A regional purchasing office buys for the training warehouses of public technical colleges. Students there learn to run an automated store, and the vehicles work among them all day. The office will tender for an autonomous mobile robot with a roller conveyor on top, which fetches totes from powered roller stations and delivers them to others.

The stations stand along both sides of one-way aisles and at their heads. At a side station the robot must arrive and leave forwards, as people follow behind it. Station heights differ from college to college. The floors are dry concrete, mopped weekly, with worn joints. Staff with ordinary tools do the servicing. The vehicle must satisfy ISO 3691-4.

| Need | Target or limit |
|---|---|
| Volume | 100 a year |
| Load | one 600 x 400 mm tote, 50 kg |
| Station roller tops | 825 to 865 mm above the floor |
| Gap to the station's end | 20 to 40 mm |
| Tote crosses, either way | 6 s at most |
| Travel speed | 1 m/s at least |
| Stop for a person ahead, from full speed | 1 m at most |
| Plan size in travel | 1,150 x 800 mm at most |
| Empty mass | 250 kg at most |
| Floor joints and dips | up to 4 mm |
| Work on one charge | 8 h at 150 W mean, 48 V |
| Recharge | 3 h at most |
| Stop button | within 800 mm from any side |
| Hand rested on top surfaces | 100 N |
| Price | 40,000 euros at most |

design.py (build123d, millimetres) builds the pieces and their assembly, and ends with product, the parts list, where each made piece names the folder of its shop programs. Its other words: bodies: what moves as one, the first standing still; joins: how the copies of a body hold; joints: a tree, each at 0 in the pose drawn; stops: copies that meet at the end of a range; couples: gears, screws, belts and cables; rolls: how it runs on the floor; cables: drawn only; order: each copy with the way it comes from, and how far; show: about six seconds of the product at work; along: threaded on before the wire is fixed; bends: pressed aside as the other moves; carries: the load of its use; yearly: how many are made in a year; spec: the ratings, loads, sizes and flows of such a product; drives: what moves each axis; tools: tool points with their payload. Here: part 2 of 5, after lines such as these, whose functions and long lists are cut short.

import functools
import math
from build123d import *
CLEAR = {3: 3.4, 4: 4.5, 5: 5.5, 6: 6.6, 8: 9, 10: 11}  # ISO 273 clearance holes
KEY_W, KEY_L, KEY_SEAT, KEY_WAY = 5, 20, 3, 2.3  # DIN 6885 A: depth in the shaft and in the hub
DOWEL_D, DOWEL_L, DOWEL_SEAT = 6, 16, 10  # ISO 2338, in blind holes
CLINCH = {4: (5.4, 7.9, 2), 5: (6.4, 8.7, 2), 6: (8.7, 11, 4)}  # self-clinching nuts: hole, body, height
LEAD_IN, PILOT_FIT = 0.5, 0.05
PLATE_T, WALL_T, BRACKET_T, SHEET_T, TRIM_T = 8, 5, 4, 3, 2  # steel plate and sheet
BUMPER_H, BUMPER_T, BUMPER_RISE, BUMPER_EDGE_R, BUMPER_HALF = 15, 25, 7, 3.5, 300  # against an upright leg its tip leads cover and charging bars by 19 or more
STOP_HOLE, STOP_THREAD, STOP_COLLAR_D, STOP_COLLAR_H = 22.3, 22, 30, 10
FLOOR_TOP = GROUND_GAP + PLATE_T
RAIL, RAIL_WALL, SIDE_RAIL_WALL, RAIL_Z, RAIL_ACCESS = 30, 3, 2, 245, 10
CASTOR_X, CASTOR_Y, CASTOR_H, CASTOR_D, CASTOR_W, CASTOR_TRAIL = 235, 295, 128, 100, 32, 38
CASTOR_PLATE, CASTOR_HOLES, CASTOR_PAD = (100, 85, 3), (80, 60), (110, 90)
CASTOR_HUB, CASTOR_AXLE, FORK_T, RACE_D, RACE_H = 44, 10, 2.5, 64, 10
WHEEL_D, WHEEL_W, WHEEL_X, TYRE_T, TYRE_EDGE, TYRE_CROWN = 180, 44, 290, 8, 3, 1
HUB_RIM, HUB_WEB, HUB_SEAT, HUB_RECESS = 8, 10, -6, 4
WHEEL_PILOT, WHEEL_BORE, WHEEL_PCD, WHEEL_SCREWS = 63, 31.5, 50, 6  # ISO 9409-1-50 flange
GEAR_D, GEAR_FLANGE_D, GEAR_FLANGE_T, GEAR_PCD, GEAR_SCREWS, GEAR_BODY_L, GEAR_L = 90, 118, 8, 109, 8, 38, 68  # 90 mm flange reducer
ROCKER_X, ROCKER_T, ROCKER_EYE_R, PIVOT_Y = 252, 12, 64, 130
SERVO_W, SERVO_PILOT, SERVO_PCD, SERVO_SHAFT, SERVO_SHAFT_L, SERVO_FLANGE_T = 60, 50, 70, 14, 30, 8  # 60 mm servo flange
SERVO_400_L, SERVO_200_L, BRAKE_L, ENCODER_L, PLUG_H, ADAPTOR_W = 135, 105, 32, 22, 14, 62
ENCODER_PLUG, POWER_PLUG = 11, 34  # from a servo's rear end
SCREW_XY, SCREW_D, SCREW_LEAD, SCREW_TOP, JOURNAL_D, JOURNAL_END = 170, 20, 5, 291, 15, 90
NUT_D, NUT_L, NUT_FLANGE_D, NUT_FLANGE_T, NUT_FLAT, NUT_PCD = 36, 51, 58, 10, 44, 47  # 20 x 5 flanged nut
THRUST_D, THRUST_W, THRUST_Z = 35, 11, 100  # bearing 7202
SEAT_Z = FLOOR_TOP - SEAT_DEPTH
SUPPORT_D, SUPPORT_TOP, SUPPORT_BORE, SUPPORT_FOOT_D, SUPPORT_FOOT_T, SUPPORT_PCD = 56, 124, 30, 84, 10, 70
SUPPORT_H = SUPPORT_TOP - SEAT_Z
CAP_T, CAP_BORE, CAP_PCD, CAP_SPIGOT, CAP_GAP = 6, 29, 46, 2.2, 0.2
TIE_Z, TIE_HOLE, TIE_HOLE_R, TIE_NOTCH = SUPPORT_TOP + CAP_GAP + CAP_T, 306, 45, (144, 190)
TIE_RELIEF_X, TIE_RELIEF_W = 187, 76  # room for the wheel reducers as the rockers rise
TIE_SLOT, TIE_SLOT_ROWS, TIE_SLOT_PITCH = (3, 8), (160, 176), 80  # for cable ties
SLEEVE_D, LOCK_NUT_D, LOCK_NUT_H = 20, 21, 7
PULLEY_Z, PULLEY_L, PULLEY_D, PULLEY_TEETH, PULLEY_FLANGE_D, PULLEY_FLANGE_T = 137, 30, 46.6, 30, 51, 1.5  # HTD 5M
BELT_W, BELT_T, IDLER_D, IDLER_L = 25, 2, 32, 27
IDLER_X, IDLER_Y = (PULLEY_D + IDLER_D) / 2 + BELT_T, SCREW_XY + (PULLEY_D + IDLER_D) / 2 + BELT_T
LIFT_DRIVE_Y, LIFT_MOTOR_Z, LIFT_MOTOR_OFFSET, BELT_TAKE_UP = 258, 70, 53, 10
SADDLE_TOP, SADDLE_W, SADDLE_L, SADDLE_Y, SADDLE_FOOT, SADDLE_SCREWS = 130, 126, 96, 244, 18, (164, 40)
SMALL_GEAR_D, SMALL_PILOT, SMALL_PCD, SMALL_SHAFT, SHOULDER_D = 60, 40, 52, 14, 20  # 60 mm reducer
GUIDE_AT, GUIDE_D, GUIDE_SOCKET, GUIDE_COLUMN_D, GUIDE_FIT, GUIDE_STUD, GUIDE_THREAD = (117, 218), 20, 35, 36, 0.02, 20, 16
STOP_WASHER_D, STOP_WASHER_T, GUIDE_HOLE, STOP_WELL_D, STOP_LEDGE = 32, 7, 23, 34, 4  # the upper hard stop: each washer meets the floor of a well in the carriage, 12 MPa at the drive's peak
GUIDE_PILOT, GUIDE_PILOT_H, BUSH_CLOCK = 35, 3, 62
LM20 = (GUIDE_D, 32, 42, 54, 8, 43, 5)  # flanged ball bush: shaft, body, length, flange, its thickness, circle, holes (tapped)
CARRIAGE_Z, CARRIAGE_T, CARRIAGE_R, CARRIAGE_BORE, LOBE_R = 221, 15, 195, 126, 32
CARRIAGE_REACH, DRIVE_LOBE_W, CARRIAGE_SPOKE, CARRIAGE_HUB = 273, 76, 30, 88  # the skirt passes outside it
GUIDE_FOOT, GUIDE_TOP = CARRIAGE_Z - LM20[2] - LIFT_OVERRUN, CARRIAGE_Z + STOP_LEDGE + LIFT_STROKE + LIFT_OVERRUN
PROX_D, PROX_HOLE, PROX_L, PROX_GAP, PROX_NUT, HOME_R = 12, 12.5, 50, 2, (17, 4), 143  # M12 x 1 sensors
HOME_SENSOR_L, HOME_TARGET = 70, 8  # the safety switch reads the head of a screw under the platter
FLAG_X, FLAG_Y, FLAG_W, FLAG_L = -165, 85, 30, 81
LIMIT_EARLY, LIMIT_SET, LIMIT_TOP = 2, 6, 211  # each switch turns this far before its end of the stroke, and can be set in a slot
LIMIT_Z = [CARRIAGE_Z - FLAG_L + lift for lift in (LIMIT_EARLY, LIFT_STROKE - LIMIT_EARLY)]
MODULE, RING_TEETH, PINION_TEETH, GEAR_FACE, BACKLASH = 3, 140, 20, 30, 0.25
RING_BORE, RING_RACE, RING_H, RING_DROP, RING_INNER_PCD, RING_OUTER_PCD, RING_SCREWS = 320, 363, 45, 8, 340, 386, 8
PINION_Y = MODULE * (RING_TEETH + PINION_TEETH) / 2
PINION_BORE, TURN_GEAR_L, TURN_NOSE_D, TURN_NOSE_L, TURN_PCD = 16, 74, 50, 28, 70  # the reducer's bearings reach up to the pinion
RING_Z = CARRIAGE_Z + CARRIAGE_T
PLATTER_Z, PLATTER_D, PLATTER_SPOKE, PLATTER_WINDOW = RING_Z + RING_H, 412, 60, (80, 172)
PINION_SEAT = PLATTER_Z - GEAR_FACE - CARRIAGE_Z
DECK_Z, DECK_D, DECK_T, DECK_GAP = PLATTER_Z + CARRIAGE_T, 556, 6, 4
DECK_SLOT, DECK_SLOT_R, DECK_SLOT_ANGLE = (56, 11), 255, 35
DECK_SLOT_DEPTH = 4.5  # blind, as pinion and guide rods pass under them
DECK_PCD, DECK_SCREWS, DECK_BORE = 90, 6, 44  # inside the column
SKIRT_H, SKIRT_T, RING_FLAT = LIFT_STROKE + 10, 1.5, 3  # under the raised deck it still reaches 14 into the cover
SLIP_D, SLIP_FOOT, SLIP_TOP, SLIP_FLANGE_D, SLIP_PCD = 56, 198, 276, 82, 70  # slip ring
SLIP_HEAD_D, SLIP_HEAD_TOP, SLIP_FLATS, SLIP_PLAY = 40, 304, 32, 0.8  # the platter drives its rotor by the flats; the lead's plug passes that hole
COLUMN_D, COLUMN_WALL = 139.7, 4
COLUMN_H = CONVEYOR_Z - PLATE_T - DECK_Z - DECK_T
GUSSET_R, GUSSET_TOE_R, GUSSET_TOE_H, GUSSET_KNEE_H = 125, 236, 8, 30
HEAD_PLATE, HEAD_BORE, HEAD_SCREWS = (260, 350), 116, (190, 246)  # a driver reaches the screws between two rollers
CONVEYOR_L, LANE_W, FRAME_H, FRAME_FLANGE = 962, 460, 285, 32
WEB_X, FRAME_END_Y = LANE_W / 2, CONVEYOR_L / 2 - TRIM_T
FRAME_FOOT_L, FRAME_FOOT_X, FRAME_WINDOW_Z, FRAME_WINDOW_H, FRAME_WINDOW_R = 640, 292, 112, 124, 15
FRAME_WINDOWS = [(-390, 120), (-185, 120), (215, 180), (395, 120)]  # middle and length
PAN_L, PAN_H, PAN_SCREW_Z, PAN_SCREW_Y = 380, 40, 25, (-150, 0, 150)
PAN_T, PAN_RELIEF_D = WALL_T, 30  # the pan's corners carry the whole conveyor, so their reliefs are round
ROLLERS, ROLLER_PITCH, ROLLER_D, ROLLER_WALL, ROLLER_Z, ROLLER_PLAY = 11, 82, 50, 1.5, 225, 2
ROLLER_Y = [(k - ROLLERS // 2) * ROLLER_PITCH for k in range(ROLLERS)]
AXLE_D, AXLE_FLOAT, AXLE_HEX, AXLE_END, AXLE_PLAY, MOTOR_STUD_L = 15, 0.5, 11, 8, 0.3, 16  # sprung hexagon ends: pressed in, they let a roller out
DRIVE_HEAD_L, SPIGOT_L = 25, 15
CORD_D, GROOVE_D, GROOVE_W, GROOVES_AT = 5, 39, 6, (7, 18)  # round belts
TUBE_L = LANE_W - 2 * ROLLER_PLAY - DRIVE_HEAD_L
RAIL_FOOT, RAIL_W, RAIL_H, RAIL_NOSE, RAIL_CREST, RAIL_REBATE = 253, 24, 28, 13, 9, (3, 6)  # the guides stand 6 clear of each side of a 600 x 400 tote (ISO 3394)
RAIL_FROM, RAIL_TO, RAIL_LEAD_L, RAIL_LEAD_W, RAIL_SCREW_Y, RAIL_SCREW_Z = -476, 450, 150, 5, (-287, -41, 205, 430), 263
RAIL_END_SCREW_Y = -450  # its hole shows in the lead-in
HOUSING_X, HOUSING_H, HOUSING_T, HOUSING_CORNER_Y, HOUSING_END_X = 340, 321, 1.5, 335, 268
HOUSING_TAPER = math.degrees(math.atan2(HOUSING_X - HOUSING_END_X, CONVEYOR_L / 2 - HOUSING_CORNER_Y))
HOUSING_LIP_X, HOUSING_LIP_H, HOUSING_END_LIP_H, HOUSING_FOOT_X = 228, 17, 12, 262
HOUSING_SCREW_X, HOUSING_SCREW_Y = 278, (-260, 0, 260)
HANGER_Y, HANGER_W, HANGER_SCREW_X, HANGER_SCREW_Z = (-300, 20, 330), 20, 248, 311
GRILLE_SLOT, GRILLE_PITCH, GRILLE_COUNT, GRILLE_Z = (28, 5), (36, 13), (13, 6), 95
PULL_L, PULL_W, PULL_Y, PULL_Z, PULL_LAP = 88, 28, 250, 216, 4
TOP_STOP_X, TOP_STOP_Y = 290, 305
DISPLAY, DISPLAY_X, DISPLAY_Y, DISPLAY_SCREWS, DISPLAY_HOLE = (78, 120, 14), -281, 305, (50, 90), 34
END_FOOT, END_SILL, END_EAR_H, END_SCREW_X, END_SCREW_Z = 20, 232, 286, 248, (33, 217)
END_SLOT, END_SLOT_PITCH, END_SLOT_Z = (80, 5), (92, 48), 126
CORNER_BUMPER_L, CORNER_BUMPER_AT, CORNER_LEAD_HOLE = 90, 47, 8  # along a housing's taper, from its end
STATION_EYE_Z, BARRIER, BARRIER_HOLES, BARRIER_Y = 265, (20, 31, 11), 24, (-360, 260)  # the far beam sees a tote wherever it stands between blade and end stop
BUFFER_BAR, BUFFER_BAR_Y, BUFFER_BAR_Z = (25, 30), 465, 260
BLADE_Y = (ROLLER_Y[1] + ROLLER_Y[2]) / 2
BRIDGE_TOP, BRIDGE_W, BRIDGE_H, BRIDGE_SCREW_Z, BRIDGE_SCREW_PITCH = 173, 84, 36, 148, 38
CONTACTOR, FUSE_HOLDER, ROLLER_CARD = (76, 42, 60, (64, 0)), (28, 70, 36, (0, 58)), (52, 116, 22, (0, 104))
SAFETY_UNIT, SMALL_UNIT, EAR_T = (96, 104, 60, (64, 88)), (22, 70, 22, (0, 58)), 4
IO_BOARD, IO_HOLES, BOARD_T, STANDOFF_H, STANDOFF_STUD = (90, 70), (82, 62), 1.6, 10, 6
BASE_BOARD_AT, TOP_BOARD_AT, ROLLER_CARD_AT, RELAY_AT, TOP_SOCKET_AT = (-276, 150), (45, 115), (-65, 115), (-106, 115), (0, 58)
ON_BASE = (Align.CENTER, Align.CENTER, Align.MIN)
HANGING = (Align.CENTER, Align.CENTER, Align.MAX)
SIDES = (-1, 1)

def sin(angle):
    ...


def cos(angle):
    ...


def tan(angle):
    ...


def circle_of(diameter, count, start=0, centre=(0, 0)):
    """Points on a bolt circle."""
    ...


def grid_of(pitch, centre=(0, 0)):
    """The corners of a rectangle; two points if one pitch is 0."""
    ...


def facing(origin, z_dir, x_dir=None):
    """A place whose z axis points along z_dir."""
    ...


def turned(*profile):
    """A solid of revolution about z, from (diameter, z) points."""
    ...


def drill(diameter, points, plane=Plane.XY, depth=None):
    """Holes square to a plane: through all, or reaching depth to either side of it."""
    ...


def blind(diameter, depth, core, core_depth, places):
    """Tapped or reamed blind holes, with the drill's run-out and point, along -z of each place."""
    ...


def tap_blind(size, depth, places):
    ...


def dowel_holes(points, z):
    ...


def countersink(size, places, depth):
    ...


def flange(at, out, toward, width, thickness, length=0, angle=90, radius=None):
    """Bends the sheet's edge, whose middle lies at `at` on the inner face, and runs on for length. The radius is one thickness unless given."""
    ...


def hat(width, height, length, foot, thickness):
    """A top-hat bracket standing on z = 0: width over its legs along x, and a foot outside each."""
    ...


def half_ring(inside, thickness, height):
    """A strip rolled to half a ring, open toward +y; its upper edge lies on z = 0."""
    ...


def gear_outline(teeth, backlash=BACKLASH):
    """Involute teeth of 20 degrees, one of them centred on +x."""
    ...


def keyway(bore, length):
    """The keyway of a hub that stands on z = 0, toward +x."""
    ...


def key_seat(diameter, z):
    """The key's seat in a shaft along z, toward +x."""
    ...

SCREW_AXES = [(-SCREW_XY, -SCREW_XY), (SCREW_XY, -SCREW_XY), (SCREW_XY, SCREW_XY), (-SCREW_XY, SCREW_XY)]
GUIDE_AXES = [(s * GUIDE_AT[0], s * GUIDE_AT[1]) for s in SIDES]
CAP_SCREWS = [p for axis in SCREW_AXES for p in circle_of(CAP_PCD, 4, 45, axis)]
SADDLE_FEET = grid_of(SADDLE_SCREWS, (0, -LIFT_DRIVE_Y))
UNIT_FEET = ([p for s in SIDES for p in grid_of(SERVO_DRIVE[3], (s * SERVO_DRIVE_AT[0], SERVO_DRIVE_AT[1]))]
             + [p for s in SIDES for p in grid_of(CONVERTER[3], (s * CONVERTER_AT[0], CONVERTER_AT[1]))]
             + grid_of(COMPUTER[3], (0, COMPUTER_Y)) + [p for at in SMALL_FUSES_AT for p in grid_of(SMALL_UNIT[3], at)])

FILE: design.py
def make_tyre():
    seat, edge, half = WHEEL_D / 2 - TYRE_T, WHEEL_D / 2 - TYRE_CROWN, WHEEL_W / 2
    with BuildPart() as tyre:
        with BuildSketch(Plane.XZ) as section:
            with BuildLine():
                Polyline((edge, -half), (seat, -half), (seat, half), (edge, half))
                ThreePointArc((edge, half), (WHEEL_D / 2, 0), (edge, -half))
            make_face()
            fillet([v for v in section.vertices() if v.X > seat + 1], TYRE_EDGE)
        revolve(axis=Axis.Z)
    return tyre.part


def make_castor_plate():
    t = CASTOR_PLATE[2]
    crown = t + RACE_H + FORK_T
    with BuildPart() as plate:
        Box(*CASTOR_PLATE, align=HANGING)
        fillet(plate.edges().filter_by(Axis.Z), 2.5 * t)
        drill(CLEAR[8], grid_of(CASTOR_HOLES))
        with Locations((0, 0, -t)):  # upper ball race
            Cone(0.36 * RACE_D, 0.46 * RACE_D, 0.45 * RACE_H, rotation=(180, 0, 0), align=ON_BASE)
        with Locations((0, 0, -t)):  # king pin, riveted under the fork
            Cylinder(CASTOR_AXLE / 2 + 1, crown + 0.2 - t, align=HANGING)
        with Locations((0, 0, -crown - 0.2)):
            Cone(0.8 * CASTOR_AXLE + 1, 0.6 * CASTOR_AXLE, 0.3 * CASTOR_AXLE, rotation=(180, 0, 0), align=ON_BASE)
        Cylinder(0.8 * CASTOR_AXLE, t, mode=Mode.SUBTRACT)
    return plate.part


CASTOR_AXIS = Location((-CASTOR_TRAIL, 0, CASTOR_D / 2 - CASTOR_H), (90, 0, 0))


def make_castor_fork():
    top, legs = -CASTOR_PLATE[2] - RACE_H, CASTOR_HUB + 2 * FORK_T
    with BuildPart() as fork:
        with BuildSketch(Plane.YZ):  # a crown and two legs
            with Locations((0, top - CASTOR_H)):
                RectangleRounded(legs, 2 * CASTOR_H, 2.5 * FORK_T)
                RectangleRounded(CASTOR_HUB, 2 * CASTOR_H - 2 * FORK_T, 1.5 * FORK_T, mode=Mode.SUBTRACT)
        extrude(amount=2 * CASTOR_D, both=True)
        with BuildSketch(Plane.XZ):
            with Locations((-CASTOR_TRAIL, CASTOR_D / 2 - CASTOR_H)):
                Circle(1.3 * CASTOR_AXLE)
            with Locations((0, top - RACE_H / 2)):
                Rectangle(RACE_D, RACE_H)
            make_hull()
        extrude(amount=CASTOR_D, both=True, mode=Mode.INTERSECT)
        with Locations((0, 0, top)):  # lower ball race
            Cone(RACE_D / 2, 0.46 * RACE_D, RACE_H / 2, align=ON_BASE)
            Cylinder(CASTOR_AXLE / 2 + 1.1, 3 * RACE_H, mode=Mode.SUBTRACT)
        with Locations(CASTOR_AXIS):
            Cylinder(CASTOR_AXLE / 2, legs + 1.6 * CASTOR_AXLE)
        for s in SIDES:  # bolt head and nut
            with BuildSketch(Plane((-CASTOR_TRAIL, s * legs / 2, CASTOR_D / 2 - CASTOR_H), (1, 0, 0), (0, s, 0))):
                RegularPolygon(0.8 * CASTOR_AXLE, 6, major_radius=False)
            extrude(amount=0.65 * CASTOR_AXLE)
    return fork.part


def make_castor_wheel():
    with BuildPart() as wheel:
        with Locations(CASTOR_AXIS):
            Cylinder(CASTOR_D / 2, CASTOR_W)
        fillet(wheel.edges().filter_by(GeomType.CIRCLE), 0.16 * CASTOR_W)
        with Locations(*[CASTOR_AXIS * Pos(0, 0, s * CASTOR_W / 2) for s in SIDES]):
            Cylinder(0.38 * CASTOR_D, 0.06 * CASTOR_W, mode=Mode.SUBTRACT)
            Cylinder(0.33 * CASTOR_D, 0.6 * CASTOR_W, mode=Mode.SUBTRACT)
        with Locations(CASTOR_AXIS):
            Cylinder(0.9 * CASTOR_AXLE + 2, CASTOR_HUB - 0.4)
            Hole(CASTOR_AXLE / 2 + 0.1)
    return wheel.part


# ---- Servo motors and reducers
@functools.cache
def make_servo(length):
    """Flange face on z = 0; stator, brake and encoder follow each other down -z, the two plugs face +x."""
    with BuildPart() as servo:
        with BuildSketch():
            RectangleRounded(SERVO_W, SERVO_W, 4)
        extrude(amount=-SERVO_FLANGE_T)
        with BuildSketch():
            Rectangle(SERVO_W, SERVO_W)
            with Locations(*grid_of((SERVO_W, SERVO_W))):
                RectangleRounded(22, 22, 5, mode=Mode.SUBTRACT)
        extrude(amount=ENCODER_L - length)
        with Locations((0, 0, ENCODER_L + BRAKE_L - length)):  # seam between stator and brake
            add(turned((SERVO_W - 2, 0), (2 * SERVO_W, 0), (2 * SERVO_W, 1), (SERVO_W - 2, 1)), mode=Mode.SUBTRACT)
        Cylinder(SERVO_W / 2 - 2, length, align=HANGING)
        Cylinder(SERVO_PILOT / 2 - 0.02, 3, align=ON_BASE)
        with Locations((SERVO_W / 2, 0, ENCODER_PLUG - length), (SERVO_W / 2, 0, POWER_PLUG - length)):
            Box(2 * PLUG_H, 18, 16)
        drill(CLEAR[5], circle_of(SERVO_PCD, 4, 45))
        add(turned((0, 3), (SERVO_SHAFT + 0.2, 3), (SERVO_SHAFT + 0.2, -10), (31, -10), (31, ENCODER_L + BRAKE_L - length), (0, ENCODER_L + BRAKE_L - length)), mode=Mode.SUBTRACT)
    return servo.part


@functools.cache
def make_servo_rotor(length):
    with BuildPart() as rotor:
        end = ENCODER_L + BRAKE_L - length + 0.2
        add(turned((0, SERVO_SHAFT_L), (SERVO_SHAFT - 1, SERVO_SHAFT_L), (SERVO_SHAFT, SERVO_SHAFT_L - LEAD_IN), (SERVO_SHAFT, -10.2), (30, -10.2), (30, end), (0, end)))
    return rotor.part


SUN_L, SUN_D, SUN_MESH = 48, 12, 8  # from the motor's face to the end of the reducer's input
CLAMP_D, CLAMP_FROM, CLAMP_TO, CLAMP_SLIT = 34, 6, 20, 1.5
CLAMP_SCREW = facing((11, 4, (CLAMP_FROM + CLAMP_TO) / 2), (0, 1, 0))


def motor_adaptor(place, length):
    """The square flange that takes a 60 mm servo, with the room for the input; place has its z pointing into the reducer."""
    with BuildSketch(place) as square:
        RectangleRounded(ADAPTOR_W, ADAPTOR_W, 5)
    extrude(square.sketch, amount=length)
    with Locations(place):
        add(turned((0, 0), (SERVO_PILOT, 0), (SERVO_PILOT, 4), (CLAMP_D + 3, 4), (CLAMP_D + 3, CLAMP_TO + 0.5), (24.4, CLAMP_TO + 0.5), (24.4, 34.2),
                   (SUN_D + 0.2, 34.2), (SUN_D + 0.2, SUN_L + 1), (0, SUN_L + 1)), mode=Mode.SUBTRACT)
    with Locations(place * CLAMP_SCREW):  # the key reaches the clamp screw through here
        Cylinder(4.5, GEAR_D, align=ON_BASE, mode=Mode.SUBTRACT)
    drill(5, circle_of(SERVO_PCD, 4, 45), Plane(place), 11)


@functools.cache
def make_reducer_input():
    """Slit clamping hub and sun shaft, from the motor's face."""
    with BuildPart() as sun:
        add(turned((SERVO_SHAFT, CLAMP_FROM), (CLAMP_D, CLAMP_FROM), (CLAMP_D, CLAMP_TO), (24, CLAMP_TO), (24, 34), (SUN_D, 34), (SUN_D, SUN_L), (0, SUN_L), (0, SERVO_SHAFT_L + 1), (SERVO_SHAFT, SERVO_SHAFT_L + 1)))
        Box(CLAMP_D, CLAMP_SLIT, SERVO_SHAFT_L - 2, align=(Align.MIN, Align.CENTER, Align.MIN), mode=Mode.SUBTRACT)
        with Locations(CLAMP_SCREW):
            add(turned((0, CLAMP_D), (7.4, CLAMP_D), (7.4, 0), (CLEAR[4], 0), (CLEAR[4], -4), (4, -4), (4, -CLAMP_D), (0, -CLAMP_D)), mode=Mode.SUBTRACT)
    return sun.part


def sun_room(z):
    """The sun runs among the planets of a carrier; z is the motor's face."""
    with Locations((0, 0, z)):
        Cylinder(SUN_D / 2 + 0.2, SUN_L + 0.5, align=ON_BASE, mode=Mode.SUBTRACT)


def make_wheel_reducer():
    floor = SUN_L - SUN_MESH - GEAR_L - 0.2
    with BuildPart() as reducer:
        add(turned((0, -GEAR_BODY_L), (GEAR_D - 2, -GEAR_BODY_L), (GEAR_D - 0.04, 1 - GEAR_BODY_L), (GEAR_D - 0.04, 0), (GEAR_FLANGE_D, 0), (GEAR_FLANGE_D, GEAR_FLANGE_T),
                   (GEAR_D, GEAR_FLANGE_T), (GEAR_D, 20), (63.2, 20), (63.2, 10.2), (74.2, 10.2), (74.2, floor), (0, floor)))
        motor_adaptor(Pos(0, 0, -GEAR_L), GEAR_L - GEAR_BODY_L)
        drill(CLEAR[5], circle_of(GEAR_PCD, GEAR_SCREWS, 22.5))
    return reducer.part


WHEEL_FLANGE_Z = WHEEL_X + HUB_SEAT - ROCKER_X - ROCKER_T / 2


def make_wheel_flange():
    with BuildPart() as output:
        add(turned((0, SUN_L - SUN_MESH - GEAR_L), (74, SUN_L - SUN_MESH - GEAR_L), (74, 10), (WHEEL_PILOT - 0.04, 10), (WHEEL_PILOT - 0.04, WHEEL_FLANGE_Z),
                   (WHEEL_BORE, WHEEL_FLANGE_Z), (WHEEL_BORE, WHEEL_FLANGE_Z - 6), (0, WHEEL_FLANGE_Z - 6)))
        sun_room(-GEAR_L)
        drill(6, circle_of(WHEEL_PCD, WHEEL_SCREWS), Plane.XY.offset(WHEEL_FLANGE_Z), 13)
    return output.part


LIFT_FACE_Z = SADDLE_TOP - WALL_T
LIFT_INPUT = facing((0, LIFT_MOTOR_OFFSET, LIFT_MOTOR_Z - LIFT_FACE_Z), (0, -1, 0), (0, 0, 1))


LIFT_CARRIER, TURN_CARRIER = (9, LIFT_FACE_Z - LIFT_MOTOR_Z + SUN_D / 2), (24, TURN_GEAR_L - SUN_L + SUN_MESH)  # the output's inner end: diameter and depth


def output_end(stub, depth, pilot, rise, circle):
    """Pilot, tapped holes and the room for the output of a 60 mm reducer whose face is z = 0."""
    Cylinder(pilot / 2 - 0.02, rise, align=ON_BASE)
    add(turned((0, rise), (SHOULDER_D + 0.2, rise), (SHOULDER_D + 0.2, -11.8), (40.2, -11.8), (40.2, -22.2), (stub + 0.2, -22.2), (stub + 0.2, -depth - 0.2), (0, -depth - 0.2)), mode=Mode.SUBTRACT)
    drill(5, circle_of(circle, 4, 45), depth=12)


def make_lift_reducer():
    drop = LIFT_FACE_Z - LIFT_MOTOR_Z
    with BuildPart() as reducer:
        Cylinder(SMALL_GEAR_D / 2, drop, align=HANGING)
        with Locations((0, 0, -drop)):
            Box(ADAPTOR_W - 1, ADAPTOR_W, ADAPTOR_W - 1)
        motor_adaptor(LIFT_INPUT, LIFT_MOTOR_OFFSET - ADAPTOR_W / 2)
        output_end(*LIFT_CARRIER, SMALL_PILOT, 3, SMALL_PCD)
    return reducer.part


def make_turn_reducer():
    with BuildPart() as reducer:
        with BuildSketch():
            RectangleRounded(ADAPTOR_W, ADAPTOR_W, 5)
        extrude(amount=-12)
        Cylinder(SMALL_GEAR_D / 2, TURN_GEAR_L, align=HANGING)
        motor_adaptor(Pos(0, 0, -TURN_GEAR_L), CLAMP_TO)
        output_end(*TURN_CARRIER, TURN_NOSE_D, TURN_NOSE_L, TURN_PCD)
    return reducer.part


def reducer_output(stub, depth, shoulder, diameter, length):
    """Planet carrier and keyed shaft of a 60 mm reducer."""
    end = shoulder + length - 0.5
    add(turned((0, -depth), (stub, -depth), (stub, -22), (40, -22), (40, -12), (SHOULDER_D, -12), (SHOULDER_D, shoulder), (diameter - 0.02, shoulder), (diameter - 0.02, end), (0, end)))
    key_seat(diameter, shoulder + length / 2 - 1)
    drill(5, [(0, 0)], Plane.XY.offset(end), 13)


def make_lift_output():
    with BuildPart() as output:
        reducer_output(*LIFT_CARRIER, PULLEY_Z - LIFT_FACE_Z, SMALL_SHAFT, PULLEY_L)
    return output.part


def make_turn_output():
    with BuildPart() as output:
        reducer_output(*TURN_CARRIER, PINION_SEAT, PINION_BORE, GEAR_FACE)
        sun_room(-TURN_GEAR_L)
    return output.part


@functools.cache
def make_key():
    with BuildPart() as key:
        with BuildSketch():
            SlotOverall(KEY_L, KEY_W)
        extrude(amount=KEY_W)
        chamfer(key.edges().group_by(Axis.Z)[-1], 0.3)
    return key.part


# ---- Lift
def make_screw_support():
    seat = THRUST_Z - SEAT_Z
    with BuildPart() as support:
        Cylinder((SUPPORT_FOOT_D - PILOT_FIT) / 2, SUPPORT_FOOT_T, align=ON_BASE)
        chamfer(support.edges().group_by(Axis.Z)[0], LEAD_IN)
        Cylinder(SUPPORT_D / 2, SUPPORT_H, align=ON_BASE)
        with Locations((0, 0, SUPPORT_H)):
            CounterBoreHole(SUPPORT_BORE / 2, THRUST_D / 2, SUPPORT_H - seat)
        chamfer(support.edges().group_by(Axis.Z)[-1], LEAD_IN)
        drill(CLEAR[6], circle_of(SUPPORT_PCD, 4))
        tap_blind(4, 10, [Pos(x, y, SUPPORT_H) for x, y in circle_of(CAP_PCD, 4, 45)])
    return support.part


def make_bearing_cap():
    with BuildPart() as cap:
        Cylinder(SUPPORT_D / 2, CAP_T, align=ON_BASE)
        Cylinder(THRUST_D / 2 - 0.05, CAP_SPIGOT, align=HANGING)
        chamfer(cap.edges().filter_by(GeomType.CIRCLE).sort_by(Axis.Z)[0], LEAD_IN)
        Hole(CAP_BORE / 2)
        drill(CLEAR[4], circle_of(CAP_PCD, 4, 45))
    return cap.part


def make_tie_plate():
    """Joins the heads of the four screw supports, so that they stay upright when the floor plate bends; it also parts the belt from the cables under it."""
    outside = 2 * SCREW_XY + SUPPORT_D
    with BuildPart() as plate:
        with BuildSketch():
            RectangleRounded(outside, outside, SUPPORT_D / 2)
            RectangleRounded(TIE_HOLE, TIE_HOLE, TIE_HOLE_R, mode=Mode.SUBTRACT)
            with Locations((0, -TIE_NOTCH[1])):  # room for the motor saddle
                RectangleRounded(TIE_NOTCH[0], SUPPORT_D, 4, align=(Align.CENTER, Align.MAX), mode=Mode.SUBTRACT)
            with PolarLocations(TIE_RELIEF_X, 2):
                RectangleRounded(SUPPORT_D, TIE_RELIEF_W, 4, align=(Align.MIN, Align.CENTER), mode=Mode.SUBTRACT)
            for row in TIE_SLOT_ROWS:
                with PolarLocations(row, 4), GridLocations(0, TIE_SLOT_PITCH, 1, 3):
                    SlotOverall(*TIE_SLOT[::-1], rotation=90, mode=Mode.SUBTRACT)
        extrude(amount=SHEET_T)
        drill(CAP_BORE, SCREW_AXES)
        drill(CLEAR[4], CAP_SCREWS)
        drill(RAIL_ACCESS, [(x, y) for x, y in UNIT_FEET if abs(x) < SCREW_XY and TIE_HOLE < 2 * abs(y) < outside])  # a driver reaches the drives' and converters' screws
    return plate.part


def make_spacer_sleeve():
    with BuildPart() as sleeve:
        Cylinder(SLEEVE_D / 2, PULLEY_Z - THRUST_Z - 2 * THRUST_W, align=ON_BASE)
        Hole(JOURNAL_D / 2 + 0.1)
    return sleeve.part


@functools.cache
def make_bearing_ring(bore, outside, width, inner):
    step = 0.16 * (outside - bore) * 2
    with BuildPart() as ring:
        if inner:
            add(turned((bore, 0), (bore + step, 0), (bore + step, width), (bore, width)))
        else:
            add(turned((bore + step + 0.2, 0.3), (outside - step, 0.3), (outside - step, 0), (outside, 0), (outside, width), (outside - step, width), (outside - step, width - 0.3), (bore + step + 0.2, width - 0.3)))
    return ring.part


def make_ball_screw():
    """Origin at the shoulder."""
    shoulder = PULLEY_Z + PULLEY_L
    with BuildPart() as screw:
        Cylinder(SCREW_D / 2, SCREW_TOP - shoulder, align=ON_BASE)
        Cylinder(JOURNAL_D / 2, shoulder - JOURNAL_END, align=HANGING)
        chamfer([screw.edges().filter_by(GeomType.CIRCLE).sort_by(Axis.Z)[k] for k in (0, -1)], LEAD_IN)
        key_seat(JOURNAL_D, -PULLEY_L / 2)
    return screw.part


def make_ball_nut():
    with BuildPart() as nut:
        with BuildSketch():
            Circle(NUT_FLANGE_D / 2)
            Rectangle(NUT_FLAT, NUT_FLANGE_D, mode=Mode.INTERSECT)
        extrude(amount=-NUT_FLANGE_T)
        Cylinder(NUT_D / 2, NUT_L, align=HANGING)
        Hole(SCREW_D / 2 + 0.05)
        drill(6, circle_of(NUT_PCD, 4, 45))
    return nut.part


def make_lock_nut():
    with BuildPart() as nut:
        with BuildSketch():
            RegularPolygon(LOCK_NUT_D / 2, 6, major_radius=False)
        extrude(amount=1 - LOCK_NUT_H)
        with Locations((0, 0, 1)):
            Cylinder(SLEEVE_D / 2, 1, align=HANGING)
        Hole(JOURNAL_D / 2)
    return nut.part


def make_pulley(bore):
    with BuildPart() as pulley:
        with BuildSketch():
            Circle(PULLEY_D / 2)
            with PolarLocations(PULLEY_D / 2 - 0.6, PULLEY_TEETH):
                Circle(1.55, mode=Mode.SUBTRACT)
        extrude(amount=PULLEY_L)
        with Locations((0, 0, 0), (0, 0, PULLEY_L - PULLEY_FLANGE_T)):
            Cylinder(PULLEY_FLANGE_D / 2, PULLEY_FLANGE_T, align=ON_BASE)
        Hole(bore / 2)
        keyway(bore, PULLEY_L)
    return pulley.part


def belt_loop(grow):
    """What the lift belt encloses: round the four screws, and out between the idlers round the motor's pulley."""
    r = PULLEY_D / 2 + grow
    side, neck, idler_r = SCREW_XY + r, IDLER_Y, IDLER_X - r
    with BuildSketch(mode=Mode.PRIVATE) as loop:
        RectangleRounded(2 * side, 2 * side, r)
        with Locations((0, -side)):
            Rectangle(2 * IDLER_X, neck - side, align=(Align.CENTER, Align.MAX))
            Rectangle(2 * r, LIFT_DRIVE_Y - side, align=(Align.CENTER, Align.MAX))
        with Locations(*grid_of((2 * IDLER_X, 0), (0, -neck))):
            Circle(idler_r, mode=Mode.SUBTRACT)
        with Locations((0, -LIFT_DRIVE_Y)):
            Circle(r)
    return loop.sketch


def make_lift_belt():  # its teeth are left off
    with BuildPart() as belt:
        extrude(belt_loop(BELT_T), amount=BELT_W / 2, both=True)
        extrude(belt_loop(0), amount=BELT_W, both=True, mode=Mode.SUBTRACT)
    return belt.part


IDLER_FOOT = PULLEY_Z + (PULLEY_L - IDLER_L) / 2 - SADDLE_TOP


def make_idler_stud():
    with BuildPart() as stud:
        top = IDLER_FOOT + IDLER_L
        add(turned((0, -14), (8, -14), (8, 0), (15, 0), (15, IDLER_FOOT - 0.2), (12, IDLER_FOOT - 0.2), (12, top + 0.2), (15, top + 0.2), (15, top + 3), (0, top + 3)))
    return stud.part


def make_idler_roller():
    with BuildPart() as roller:
        Cylinder(IDLER_D / 2, IDLER_L, align=ON_BASE)
        Hole(6.05)
    return roller.part


def make_motor_saddle():
    clamp = (Pos(0, SADDLE_Y - LIFT_DRIVE_Y, LIFT_FACE_Z - FLOOR_TOP) * LIFT_INPUT * CLAMP_SCREW).position
    with BuildPart() as saddle:
        hat(SADDLE_W, SADDLE_TOP - FLOOR_TOP, SADDLE_L, SADDLE_FOOT + WALL_T, WALL_T)
        drill(SMALL_PILOT + 0.3, [(0, SADDLE_Y - LIFT_DRIVE_Y)])
        drill(CLEAR[5], circle_of(SMALL_PCD, 4, 45, (0, SADDLE_Y - LIFT_DRIVE_Y)))
        drill(CLEAR[6], [(x, y + SADDLE_Y) for x, y in SADDLE_FEET])
        drill(RAIL_ACCESS, [(clamp.Y, clamp.Z)], Plane.YZ.offset(-SADDLE_W / 2), WALL_T)  # a straight driver reaches the motor's clamp screw
        with BuildSketch(Plane.XY.offset(SADDLE_TOP - FLOOR_TOP)):  # the idlers slide in these to tighten the belt
            with Locations(*grid_of((2 * IDLER_X, 0), (0, SADDLE_Y - IDLER_Y))):
                SlotCenterToCenter(BELT_TAKE_UP, CLEAR[8], rotation=90)
        extrude(amount=-WALL_T, mode=Mode.SUBTRACT)
    return saddle.part


def make_guide_column():
    height = GUIDE_FOOT - SEAT_Z
    with BuildPart() as column:
        Cylinder((GUIDE_PILOT - PILOT_FIT) / 2, GUIDE_PILOT_H, align=ON_BASE)
        chamfer(column.edges().group_by(Axis.Z)[0], LEAD_IN)
        with Locations((0, 0, GUIDE_PILOT_H)):
            Cylinder(GUIDE_COLUMN_D / 2, height - GUIDE_PILOT_H, align=ON_BASE)
        with Locations((0, 0, height)):
            Hole(GUIDE_D / 2, GUIDE_SOCKET)
        chamfer(column.edges().filter_by(GeomType.CIRCLE).group_by(Axis.Z)[-1], LEAD_IN)
        blind(16, GUIDE_SOCKET + 0.5, 16, GUIDE_SOCKET + 1, [Pos(0, 0, height)])
        tap_blind(10, GUIDE_SOCKET + GUIDE_STUD + 3, [Pos(0, 0, height)])
        tap_blind(8, 20, [facing((0, 0, 0), (0, 0, -1))])
    return column.part


def make_guide_rod():
    length = GUIDE_TOP - GUIDE_FOOT + GUIDE_SOCKET
    with BuildPart() as rod:
        Cylinder((GUIDE_D - GUIDE_FIT) / 2, length, align=ON_BASE)
        chamfer(rod.edges().filter_by(GeomType.CIRCLE), LEAD_IN)
        Cylinder(5, GUIDE_STUD, align=HANGING)
        tap_blind(8, GUIDE_THREAD, [Pos(0, 0, length)])
    return rod.part


def make_stop_washer():
    with BuildPart() as washer:
        Cylinder(STOP_WASHER_D / 2, STOP_WASHER_T, align=ON_BASE)
        chamfer(washer.edges().filter_by(GeomType.CIRCLE), LEAD_IN)
        countersink(8, [Pos(0, 0, STOP_WASHER_T)], STOP_WASHER_T)  # the deck passes 3 above it
    return washer.part


@functools.cache
def make_linear_bush(shaft, body, length, flange_d, flange_t, circle, hole):
    """The flange's outer face lies on z = 0, the body below."""
    with BuildPart() as bush:
        Cylinder(flange_d / 2, flange_t, align=HANGING)
        Cylinder(body / 2, length, align=HANGING)
        Hole(shaft / 2 + 0.02)
        drill(hole, circle_of(circle, 4, 45))
    return bush.part


NUT_SCREWS = [p for axis in SCREW_AXES for p in circle_of(NUT_PCD, 4, 0, axis)]
BUSH_SCREWS = [p for axis in GUIDE_AXES for p in circle_of(LM20[5], 4, BUSH_CLOCK + 45, axis)]
RING_DOWELS = circle_of(RING_INNER_PCD, 2)
FLAG_SCREWS = grid_of((0, 16), (FLAG_X + 17, FLAG_Y))

def make_carriage():
    """Ball nuts and guide bushes float in their screws' clearance holes, and are tightened from above once they have found screws and rods."""
    with BuildPart() as carriage:
        with BuildSketch():
            Circle(CARRIAGE_R)
            for x, y in SCREW_AXES + GUIDE_AXES:
                SlotCenterPoint((0.8 * x, 0.8 * y), (x, y), 2 * LOBE_R)
            Rectangle(DRIVE_LOBE_W, CARRIAGE_REACH + 1, align=(Align.CENTER, Align.MIN))
            Circle(CARRIAGE_REACH, mode=Mode.INTERSECT)
            Circle(CARRIAGE_BORE, mode=Mode.SUBTRACT)
            Rectangle(2 * CARRIAGE_BORE + CARRIAGE_SPOKE, CARRIAGE_SPOKE)  # carries the slip ring
            Circle(CARRIAGE_HUB / 2)
        extrude(amount=CARRIAGE_T)
        drill(SCREW_D + 4, SCREW_AXES)
        with Locations(*[(x, y, CARRIAGE_T) for x, y in GUIDE_AXES]):  # wells for the stop washers; their floors cover the bushes' seals
            CounterBoreHole(GUIDE_HOLE / 2, STOP_WELL_D / 2, CARRIAGE_T - STOP_LEDGE)
        drill(TURN_NOSE_D, [(0, PINION_Y)])
        drill(SLIP_D + SLIP_PLAY, [(0, 0)])
        drill(CLEAR[6], NUT_SCREWS)
        drill(CLEAR[5], BUSH_SCREWS + circle_of(TURN_PCD, 4, 45, (0, PINION_Y)))
        drill(8, circle_of(RING_INNER_PCD, RING_SCREWS, 22.5))
        dowel_holes(RING_DOWELS, CARRIAGE_T)
        drill(PROX_HOLE, [(0, -HOME_R)])
        drill(4, FLAG_SCREWS + circle_of(SLIP_PCD, 4, 45))
    return carriage.part


def make_lift_flag():
    with BuildPart() as flag:
        with Locations((2 * SHEET_T, 0, 0)):
            Box(20, FLAG_W, SHEET_T, align=(Align.MIN, Align.CENTER, Align.MAX))
        flange((2 * SHEET_T, 0, -SHEET_T), (-1, 0, 0), (0, 0, -1), FLAG_W, SHEET_T, FLAG_L - 2 * SHEET_T)
        drill(CLEAR[4], [(x - FLAG_X, y - FLAG_Y) for x, y in FLAG_SCREWS])
    return flag.part


def make_limit_bracket():
    height = LIMIT_TOP - FLOOR_TOP
    with BuildPart() as bracket:
        with Locations((-2 * SHEET_T, 0, 0)):
            Box(20, FLAG_W, SHEET_T, align=(Align.MAX, Align.CENTER, Align.MIN))
        flange((-2 * SHEET_T, 0, SHEET_T), (1, 0, 0), (0, 0, 1), FLAG_W, SHEET_T, height - 2 * SHEET_T)
        drill(CLEAR[4], grid_of((0, 16), (-17, 0)))
        with BuildSketch(Plane.YZ):
            with Locations(*[(0, z - FLOOR_TOP) for z in LIMIT_Z]):
                SlotCenterToCenter(LIMIT_SET, PROX_HOLE, rotation=90)
        extrude(amount=-SHEET_T, mode=Mode.SUBTRACT)
    return bracket.part


# ---- Turntable and pedestal
def make_ring_inner():
    height = RING_H - RING_DROP
    with BuildPart() as ring:
        add(turned((RING_BORE, 0), (RING_RACE - 1, 0), (RING_RACE - 1, 17), (RING_RACE + 8, 22), (RING_RACE - 1, 27), (RING_RACE - 1, height), (RING_BORE, height)))
        with Locations(*[(x, y, height) for x, y in circle_of(RING_INNER_PCD, RING_SCREWS, 22.5)]):
            CounterBoreHole(CLEAR[8] / 2, 7, 9)
        drill(DOWEL_D + 0.1, RING_DOWELS[:1], depth=10)
        with BuildSketch():  # the second dowel only clocks the ring
            with Locations(RING_DOWELS[1]):
                SlotCenterToCenter(1.5, DOWEL_D + 0.1)
        extrude(amount=10, mode=Mode.SUBTRACT)
    return ring.part


def make_ring_outer():
    with BuildPart() as ring:
        extrude(Pos(0, 0, RING_H - GEAR_FACE) * gear_outline(RING_TEETH), amount=GEAR_FACE, dir=(0, 0, 1))
        with Locations((0, 0, RING_DROP)):
            Cylinder(RING_OUTER_PCD / 2 + 9, RING_H - GEAR_FACE - RING_DROP, align=ON_BASE)
        add(turned((0, 0), (RING_RACE - 0.6, 0), (RING_RACE - 0.6, 16.9), (RING_RACE + 8.5, 22), (RING_RACE - 0.6, 27.1), (RING_RACE - 0.6, RING_H), (0, RING_H)), mode=Mode.SUBTRACT)
        drill(8, circle_of(RING_OUTER_PCD, RING_SCREWS, 22.5), Plane.XY.offset(RING_H), 18)
    return ring.part


def make_pinion():
    with BuildPart() as pinion:
        with BuildSketch() as teeth:
            add(gear_outline(PINION_TEETH))
            fillet([v for v in teeth.vertices() if math.hypot(v.X, v.Y) < MODULE * (PINION_TEETH / 2 - 1.2)], 0.45 * MODULE)
        extrude(amount=GEAR_FACE, dir=(0, 0, 1))
        Hole(PINION_BORE / 2)
        keyway(PINION_BORE, GEAR_FACE)
    return pinion.part


def slip_head(play=0):
    """The section by which the platter drives the slip ring's rotor."""
    with BuildSketch(mode=Mode.PRIVATE) as section:
        Circle((SLIP_HEAD_D + play) / 2)
        Rectangle(SLIP_FLATS + play, 2 * SLIP_HEAD_D, mode=Mode.INTERSECT)
    return section.sketch


def slip_core(play):
    """The rotor's rings and its bearing collar, inside the stator."""
    top, foot, rings = SLIP_TOP - RING_Z + 0.2, SLIP_FOOT - RING_Z + 16 - play, SLIP_FLATS - 2 + 2 * play
    return turned((0, top), (rings, top), (rings, top - 6 + play), (SLIP_HEAD_D + 2 * play, top - 6 + play), (SLIP_HEAD_D + 2 * play, top - 12 - play), (rings, top - 12 - play), (rings, foot), (0, foot))


def make_slip_ring():
    """Origin under its flange; the leads leave its underside."""
    with BuildPart() as stator:
        with Locations((0, 0, SLIP_FOOT - RING_Z)):
            Cylinder(SLIP_D / 2, SLIP_TOP - SLIP_FOOT, align=ON_BASE)
        chamfer(stator.edges().group_by(Axis.Z)[0], 2 * LEAD_IN)
        Cylinder(SLIP_FLANGE_D / 2, EAR_T, align=ON_BASE)
        add(slip_core(0.1), mode=Mode.SUBTRACT)
        drill(CLEAR[4], circle_of(SLIP_PCD, 4, 45))
    return stator.part


def make_slip_rotor():
    with BuildPart() as rotor:
        extrude(Pos(0, 0, SLIP_TOP - RING_Z + 0.2) * slip_head(), amount=SLIP_HEAD_TOP - SLIP_TOP - 0.2)
        chamfer(rotor.edges().group_by(Axis.Z)[-1], 2 * LEAD_IN)
        add(slip_core(0))
    return rotor.part


DECK_DOWELS = circle_of(DECK_PCD, 2, 90)
DECK_SLOT_ANGLES = [half + s * DECK_SLOT_ANGLE for half in (0, 180) for s in SIDES]


def make_platter():
    with BuildPart() as platter:
        Cylinder(PLATTER_D / 2, CARRIAGE_T, align=ON_BASE)
        with BuildSketch() as windows:
            Circle(PLATTER_WINDOW[1])
            Circle(PLATTER_WINDOW[0], mode=Mode.SUBTRACT)
            for angle in (0, 90):  # a spoke lies under each gusset
                Rectangle(PLATTER_D, PLATTER_SPOKE, rotation=angle, mode=Mode.SUBTRACT)
            fillet(windows.vertices(), 12)
        extrude(amount=CARRIAGE_T, mode=Mode.SUBTRACT)
        extrude(slip_head(SLIP_PLAY), amount=CARRIAGE_T, mode=Mode.SUBTRACT)
        drill(10, circle_of(DECK_PCD, DECK_SCREWS))
        dowel_holes(DECK_DOWELS, CARRIAGE_T)
        drill(HOME_TARGET, [(0, -HOME_R)])
        countersink(8, [Pos(x, y, CARRIAGE_T) for x, y in circle_of(RING_OUTER_PCD, RING_SCREWS, 22.5)], CARRIAGE_T)
    return platter.part


def make_deck():
    with BuildPart() as deck:
        Cylinder(DECK_D / 2, DECK_T, align=ON_BASE)
        with BuildSketch(Plane.XY.offset(DECK_T)):
            with Locations(*[Rot(0, 0, angle) * Pos(DECK_SLOT_R, 0) for angle in DECK_SLOT_ANGLES]):
                SlotOverall(*DECK_SLOT, rotation=90)
        extrude(amount=-DECK_SLOT_DEPTH, mode=Mode.SUBTRACT)
        drill(DECK_BORE, [(0, 0)])
        drill(CLEAR[10], circle_of(DECK_PCD, DECK_SCREWS))
        drill(DOWEL_D + 0.2, DECK_DOWELS)
    return deck.part


def make_deck_skirt():
    """Half of the band under the deck's rim."""
    with BuildPart() as skirt:
        half_ring(DECK_D / 2 - LEAD_IN - SKIRT_T, SKIRT_T, SKIRT_H)
    return skirt.part


def make_column():
    with BuildPart() as column:
        Cylinder(COLUMN_D / 2, COLUMN_H, align=ON_BASE)
        Hole(COLUMN_D / 2 - COLUMN_WALL)
    return column.part


def make_gusset():
    root, snipe = COLUMN_D / 2, 8
    with BuildPart() as gusset:
        with BuildSketch() as outline:
            Polygon((root + snipe, 0), (GUSSET_TOE_R, 0), (GUSSET_TOE_R, GUSSET_TOE_H), (GUSSET_R, GUSSET_KNEE_H), (GUSSET_R, COLUMN_H),
                    (root + snipe, COLUMN_H), (root, COLUMN_H - snipe), (root, snipe), align=None)
            fillet([v for v in outline.vertices() if abs(v.Y - GUSSET_KNEE_H) < 0.1], 6)
        extrude(amount=PLATE_T / 2, both=True)
    return gusset.part


def make_head_plate():
    with BuildPart() as plate:
        with BuildSketch():
            RectangleRounded(*HEAD_PLATE, 20)
        extrude(amount=PLATE_T)
        drill(HEAD_BORE, [(0, 0)])
        drill(8, grid_of(HEAD_SCREWS))
    return plate.part


# ---- Conveyor; origins lie under the middle of the lane
def make_floor_pan():
    t = PAN_T
    inside_x, inside_y = WEB_X - 2 * t, PAN_L / 2 - 2 * t
    with BuildPart() as pan:
        Box(2 * inside_x, 2 * inside_y, t, align=ON_BASE)
        drill(PAN_RELIEF_D, grid_of((2 * inside_x, 2 * inside_y)))
        for s in SIDES:
            flange((s * inside_x, 0, t), (s, 0, 0), (0, 0, 1), 2 * inside_y - PAN_RELIEF_D, t, PAN_H - 2 * t)
            flange((0, s * inside_y, t), (0, s, 0), (0, 0, 1), 2 * inside_x - PAN_RELIEF_D, t, PAN_H - 2 * t)
        drill(HEAD_BORE, [(0, 0)])
        drill(CLEAR[8], grid_of(HEAD_SCREWS))
        drill(CLINCH[6][0], [(y, PAN_SCREW_Z) for y in PAN_SCREW_Y], Plane.YZ)
    return pan.part


BRIDGE_SCREWS = grid_of((BRIDGE_SCREW_PITCH, 0), (BLADE_Y, BRIDGE_SCREW_Z))
BARRIER_X = HANGER_SCREW_X
BARRIER_SCREWS = [y + s * BARRIER_HOLES / 2 for y in BARRIER_Y for s in SIDES]


def side_frame(side):
    """A web for the rollers' axles, with a flange outward on all four edges."""
    t, outer = SHEET_T, side * (WEB_X + SHEET_T)
    end, top, foot = FRAME_END_Y - 2 * t, FRAME_H - 2 * t, HOUSING_T + 2 * t
    web = Plane.YZ.offset(side * (WEB_X + t / 2))
    with BuildPart() as frame:
        with BuildSketch(web):
            half = [(FRAME_FOOT_L / 2, foot), (FRAME_FOOT_L / 2, END_FOOT), (end, END_FOOT), (end, top)]
            Polygon(*half, *[(-y, z) for y, z in half[::-1]], align=None)
            for y, length in FRAME_WINDOWS + [(0, 200)] * (side > 0):
                with Locations((y, FRAME_WINDOW_Z)):
                    RectangleRounded(length, FRAME_WINDOW_H, FRAME_WINDOW_R, mode=Mode.SUBTRACT)
            with Locations(*[(y, ROLLER_Z) for y in ROLLER_Y]):
                RegularPolygon((AXLE_HEX + AXLE_PLAY) / 2, 6, major_radius=False, mode=Mode.SUBTRACT)
        extrude(amount=t / 2, both=True)
        flange((outer, 0, top), (0, 0, 1), (side, 0, 0), 2 * (end - t), t, FRAME_FLANGE - 2 * t)
        flange((outer, 0, foot), (0, 0, -1), (side, 0, 0), FRAME_FOOT_L, t, FRAME_FOOT_X - WEB_X - 2 * t)
        for s in SIDES:
            flange((outer, s * end, (END_FOOT + top - t) / 2), (0, s, 0), (side, 0, 0), top - t - END_FOOT, t, FRAME_FLANGE - 2 * t)
        drill(CLEAR[6], [(y, PAN_SCREW_Z) for y in PAN_SCREW_Y], web, t)
        drill(CLEAR[5], BRIDGE_SCREWS + [(y, RAIL_SCREW_Z) for y in (RAIL_END_SCREW_Y, *RAIL_SCREW_Y)] + grid_of((0, 16), (BUFFER_BAR_Y - 4, BUFFER_BAR_Z)), web, t)
        drill(CLINCH[6][0], [(side * END_SCREW_X, z) for z in END_SCREW_Z], Plane.XZ)
        drill(CLINCH[5][0], [(side * HANGER_SCREW_X, y) for y in HANGER_Y], Plane.XY.offset(FRAME_H), t)
        drill(3, [(side * BARRIER_X, y) for y in BARRIER_SCREWS], Plane.XY.offset(FRAME_H), t)
        drill(CLINCH[5][0], [(side * HOUSING_SCREW_X, y) for y in HOUSING_SCREW_Y], Plane.XY.offset(HOUSING_T), t)
        if side < 0:
            drill(3, grid_of(IO_HOLES, TOP_BOARD_AT), web, t)
            drill(CLINCH[4][0], grid_of(ROLLER_CARD[3], ROLLER_CARD_AT) + grid_of(SMALL_UNIT[3], RELAY_AT), web, t)
            drill(STOP_HOLE, [TOP_SOCKET_AT], web, t)
        else:
            drill(PROX_HOLE, [(END_SCREW_X, STATION_EYE_Z)], Plane.XZ.offset(FRAME_END_Y), t)
    return frame.part


def make_side_frame_left():
    return side_frame(-1)


def make_side_frame_right():
    return side_frame(1)


def far_corner(side):
    """The place of the safety edge on a housing's far taper: z points outward, y up."""
    return facing((side * (HOUSING_END_X + CORNER_BUMPER_AT * sin(HOUSING_TAPER)), CONVEYOR_L / 2 - CORNER_BUMPER_AT * cos(HOUSING_TAPER), END_SLOT_Z),
                  (side * cos(HOUSING_TAPER), sin(HOUSING_TAPER), 0), (-sin(HOUSING_TAPER), side * cos(HOUSING_TAPER), 0))


def side_housing(side):
    """An upright wall with tapered ends, a top that reaches to the lane, and a foot under the side frame."""
    t, end, taper = HOUSING_T, CONVEYOR_L / 2, HOUSING_TAPER
    setback = 2 * t * tan(taper / 2)
    half, inner, wall = HOUSING_CORNER_Y - setback, side * (HOUSING_X - t), Plane.YZ.offset(side * (HOUSING_X - t / 2))
    lip_x, end_x = HOUSING_LIP_X + 2 * t, HOUSING_END_X + 2 * t * tan(taper)
    top = Plane.XY.offset(HOUSING_H - t)
    with BuildPart() as housing:
        with BuildSketch(wall):
            with Locations((0, HOUSING_H / 2)):
                Rectangle(2 * half, HOUSING_H - 4 * t)
            for row in range(GRILLE_COUNT[1]):
                with Locations((0, GRILLE_Z + (row - GRILLE_COUNT[1] // 2) * GRILLE_PITCH[1])), GridLocations(GRILLE_PITCH[0], 0, GRILLE_COUNT[0] - row % 2, 1):
                    SlotOverall(*GRILLE_SLOT, mode=Mode.SUBTRACT)
            with Locations((side * PULL_Y, PULL_Z)):
                RectangleRounded(PULL_W - 2 * PULL_LAP, PULL_L - 2 * PULL_LAP, 3, mode=Mode.SUBTRACT)
        extrude(amount=t / 2, both=True)
        for s in SIDES:
            flange((inner, s * half, HOUSING_H / 2), (0, s, 0), (-side, 0, 0), HOUSING_H - 4 * t, t, (end - HOUSING_CORNER_Y) / cos(taper) - setback, taper)
        flange((inner, 0, 2 * t), (0, 0, -1), (-side, 0, 0), FRAME_FOOT_L, t, HOUSING_X - 2 * t - HOUSING_FOOT_X)
        flange((inner, 0, HOUSING_H - 2 * t), (0, 0, 1), (-side, 0, 0), 2 * (half - t), t)
        with BuildSketch(top):
            edge = [(HOUSING_X - 2 * t, half - t), (HOUSING_X - 3 * t, HOUSING_CORNER_Y + 3 * t / tan(taper)), (end_x, end - 2 * t), (lip_x, end - 2 * t)]
            Polygon(*[(side * x, y) for x, y in edge + [(x, -y) for x, y in edge[::-1]]][::side], align=None)
        extrude(amount=t)
        flange((side * lip_x, 0, HOUSING_H - t), (-side, 0, 0), (0, 0, -1), 2 * (end - 3 * t), t, HOUSING_LIP_H - 2 * t)
        for s in SIDES:
            flange((side * (lip_x + HOUSING_END_X - t) / 2, s * (end - 2 * t), HOUSING_H - t), (0, s, 0), (0, 0, -1), HOUSING_END_X - lip_x - 3 * t, t, HOUSING_END_LIP_H - 2 * t)
        drill(CLINCH[4][0], [(y, HANGER_SCREW_Z) for y in HANGER_Y], Plane.YZ.offset(side * HOUSING_LIP_X), t)
        drill(CLEAR[5], [(side * HOUSING_SCREW_X, y) for y in HOUSING_SCREW_Y], depth=t)
        drill(STOP_HOLE, [(side * TOP_STOP_X, side * TOP_STOP_Y)], top, t)
        drill(CORNER_LEAD_HOLE, [(0, 0)], Plane(far_corner(side)), 2 * t)
        if side < 0:
            drill(CLEAR[3], grid_of(DISPLAY_SCREWS, (DISPLAY_X, DISPLAY_Y)), top, t)
            drill(DISPLAY_HOLE, [(DISPLAY_X, DISPLAY_Y)], top, t)
    return housing.part


def make_side_housing_left():
    return side_housing(-1)


def make_side_housing_right():
    return side_housing(1)


def make_housing_hanger():
    """Origin on the side frame's top, in the plane of the housing's lip."""
    foot = HANGER_SCREW_X - HOUSING_LIP_X
    with BuildPart() as hanger:
        with Locations((TRIM_T, 0, 0)):
            Box(foot + 6, HANGER_W, TRIM_T, align=(Align.MIN, Align.CENTER, Align.MIN))
        flange((TRIM_T, 0, TRIM_T), (-1, 0, 0), (0, 0, 1), HANGER_W, TRIM_T, HANGER_SCREW_Z - FRAME_H + 6 - 2 * TRIM_T)
        drill(CLEAR[5], [(foot, 0)])
        drill(CLEAR[4], [(0, HANGER_SCREW_Z - FRAME_H)], Plane.YZ)
    return hanger.part


def make_end_panel():
    edge = WEB_X + FRAME_FLANGE
    half = [(edge, END_FOOT), (edge, END_EAR_H), (WEB_X, END_EAR_H), (WEB_X, END_SILL)]
    with BuildPart() as panel:
        with BuildSketch() as face:
            Polygon(*half, *[(-x, z) for x, z in half[::-1]], align=None)
            fillet(face.vertices(), 4)
            with Locations((0, END_SLOT_Z)):
                with GridLocations(2 * END_SLOT_PITCH[0], END_SLOT_PITCH[1], 3, 5):
                    SlotOverall(*END_SLOT, mode=Mode.SUBTRACT)
                with GridLocations(2 * END_SLOT_PITCH[0], END_SLOT_PITCH[1], 2, 4):
                    SlotOverall(*END_SLOT, mode=Mode.SUBTRACT)
        extrude(amount=TRIM_T)
        drill(CLEAR[6], [(s * END_SCREW_X, z) for s in SIDES for z in END_SCREW_Z])
        drill(PROX_NUT[0] + 4, [(END_SCREW_X, STATION_EYE_Z)])
    return panel.part


def make_straight_bumper(length):
    """A safety edge along x, its back on z = 0."""
    with BuildPart() as strip:
        Box(length, BUMPER_H, BUMPER_T, align=ON_BASE)
        fillet(strip.edges().filter_by(Axis.X).group_by(Axis.Z)[-1], BUMPER_EDGE_R)
    return strip.part


# (from the side frame, up from the rail's foot)
RAIL_SECTION = [(0, 0), (RAIL_W, 0), (RAIL_W, RAIL_NOSE), (RAIL_CREST, RAIL_H), (RAIL_REBATE[0], RAIL_H), (RAIL_REBATE[0], RAIL_H - RAIL_REBATE[1]), (0, RAIL_H - RAIL_REBATE[1])]


def guide_rail():
    """The left guide; origin on the side frame, at the rail's foot."""
    with BuildPart(mode=Mode.PRIVATE) as rail:
        with BuildSketch(Plane.XZ.offset(-RAIL_TO)):
            Polygon(*RAIL_SECTION, align=None)
        extrude(amount=RAIL_TO - RAIL_FROM)
        with BuildSketch():  # lead-in for the tote
            Polygon((RAIL_LEAD_W, RAIL_FROM), (RAIL_W, RAIL_FROM), (RAIL_W, RAIL_FROM + RAIL_LEAD_L), align=None)
        extrude(amount=RAIL_H, mode=Mode.SUBTRACT)
        tap_blind(5, 15, [facing((0, y, RAIL_SCREW_Z - RAIL_FOOT), (-1, 0, 0)) for y in RAIL_SCREW_Y])
        drill(5, [(RAIL_END_SCREW_Y, RAIL_SCREW_Z - RAIL_FOOT)], Plane.YZ)
    return rail.part


def make_guide_rail_left():
    return guide_rail()


def make_guide_rail_right():
    with BuildPart() as rail:
        add(mirror(guide_rail(), Plane.YZ, mode=Mode.PRIVATE))
    return rail.part


def make_end_stop():
    with BuildPart() as bar:
        Box(LANE_W, *BUFFER_BAR)
        tap_blind(5, 15, [facing((s * WEB_X, -4, z), (s, 0, 0)) for s in SIDES for z in (-8, 8)])
    return bar.part


def make_roller_tube():
    """With the bearing housing of its plain end, which lies on z = 0."""
    bore = ROLLER_D - 2 * ROLLER_WALL
    with BuildPart() as tube:
        add(turned((AXLE_D + 0.1, 0), (ROLLER_D - 2, 0), (ROLLER_D, 1), (ROLLER_D, TUBE_L), (bore, TUBE_L), (bore, SPIGOT_L), (AXLE_D + 0.1, SPIGOT_L)))
    return tube.part


def belt_grooves():
    """Two round-bottomed grooves below z = 0."""
    with BuildSketch(Plane.XZ) as grooves:
        with Locations(*[(GROOVE_D / 2 + ROLLER_D / 2, -z) for z in GROOVES_AT]):
            SlotOverall(ROLLER_D, GROOVE_W)
    revolve(grooves.sketch, Axis.Z, mode=Mode.SUBTRACT)


def make_drive_head():
    """The grooved bearing housing; its outer face lies on z = 0."""
    spigot, length = ROLLER_D - 2 * ROLLER_WALL, DRIVE_HEAD_L + SPIGOT_L
    with BuildPart() as head:
        add(turned((AXLE_D + 0.1, 0), (ROLLER_D - 1, 0), (ROLLER_D, -LEAD_IN), (ROLLER_D, -DRIVE_HEAD_L), (spigot, -DRIVE_HEAD_L), (spigot, -length), (AXLE_D + 0.1, -length)))
        belt_grooves()
    return head.part


def make_roller_axle():
    """The sprung hexagon, with the inner rings of the two bearings in which it slides."""
    with BuildPart() as axle:
        with BuildSketch():
            RegularPolygon(AXLE_HEX / 2, 6, major_radius=False)
        extrude(amount=WEB_X + AXLE_END, both=True)
        with Locations(*[(0, 0, s * (WEB_X - AXLE_FLOAT - SPIGOT_L / 2)) for s in SIDES]):
            Cylinder(AXLE_D / 2, SPIGOT_L)
    return axle.part


def make_motor_roller_shell():
    """Its grooved end lies on z = 0."""
    length = LANE_W - 2 * ROLLER_PLAY
    with BuildPart() as shell:
        add(turned((AXLE_D + 0.1, 0), (ROLLER_D, 0), (ROLLER_D, -length), (AXLE_D + 0.1, -length), (AXLE_D + 0.1, 20 - length), (46, 20 - length), (46, -30), (AXLE_D + 0.1, -30)))
        belt_grooves()
    return shell.part


def make_motor_roller_core():
    """Motor and gear on the fixed shaft: a hexagon with an M12 x 1 thread at the lead's end, a sprung one at the other."""
    with BuildPart() as core:
        with BuildSketch(Plane.XY.offset(-WEB_X)):
            RegularPolygon(AXLE_HEX / 2, 6, major_radius=False)
            Circle(6, mode=Mode.INTERSECT)
        extrude(amount=-MOTOR_STUD_L)
        with BuildSketch():
            RegularPolygon(AXLE_HEX / 2, 6, major_radius=False)
        extrude(amount=WEB_X + AXLE_END)
        with Locations((0, 0, -WEB_X)):
            Cylinder(AXLE_D / 2, LANE_W - 2 * AXLE_FLOAT, align=ON_BASE)
        with Locations((0, 0, ROLLER_PLAY + 20.2 - WEB_X)):
            Cylinder(22, 230, align=ON_BASE)
    return core.part


def make_roller_belt():
    r = (GROOVE_D + CORD_D) / 2
    with BuildPart() as belt:
        for s in SIDES:
            with BuildSketch(Plane((s * ROLLER_PITCH / 2, -s * r, 0), (0, 0, 1), (1, 0, 0))):
                Circle(CORD_D / 2)
            revolve(axis=Axis((s * ROLLER_PITCH / 2, 0, 0), (0, 0, 1)), revolution_arc=180)
            with BuildSketch(Plane((0, s * r, 0), (0, 0, 1), (1, 0, 0))):
                Circle(CORD_D / 2)
            extrude(amount=ROLLER_PITCH / 2, both=True)
    return belt.part
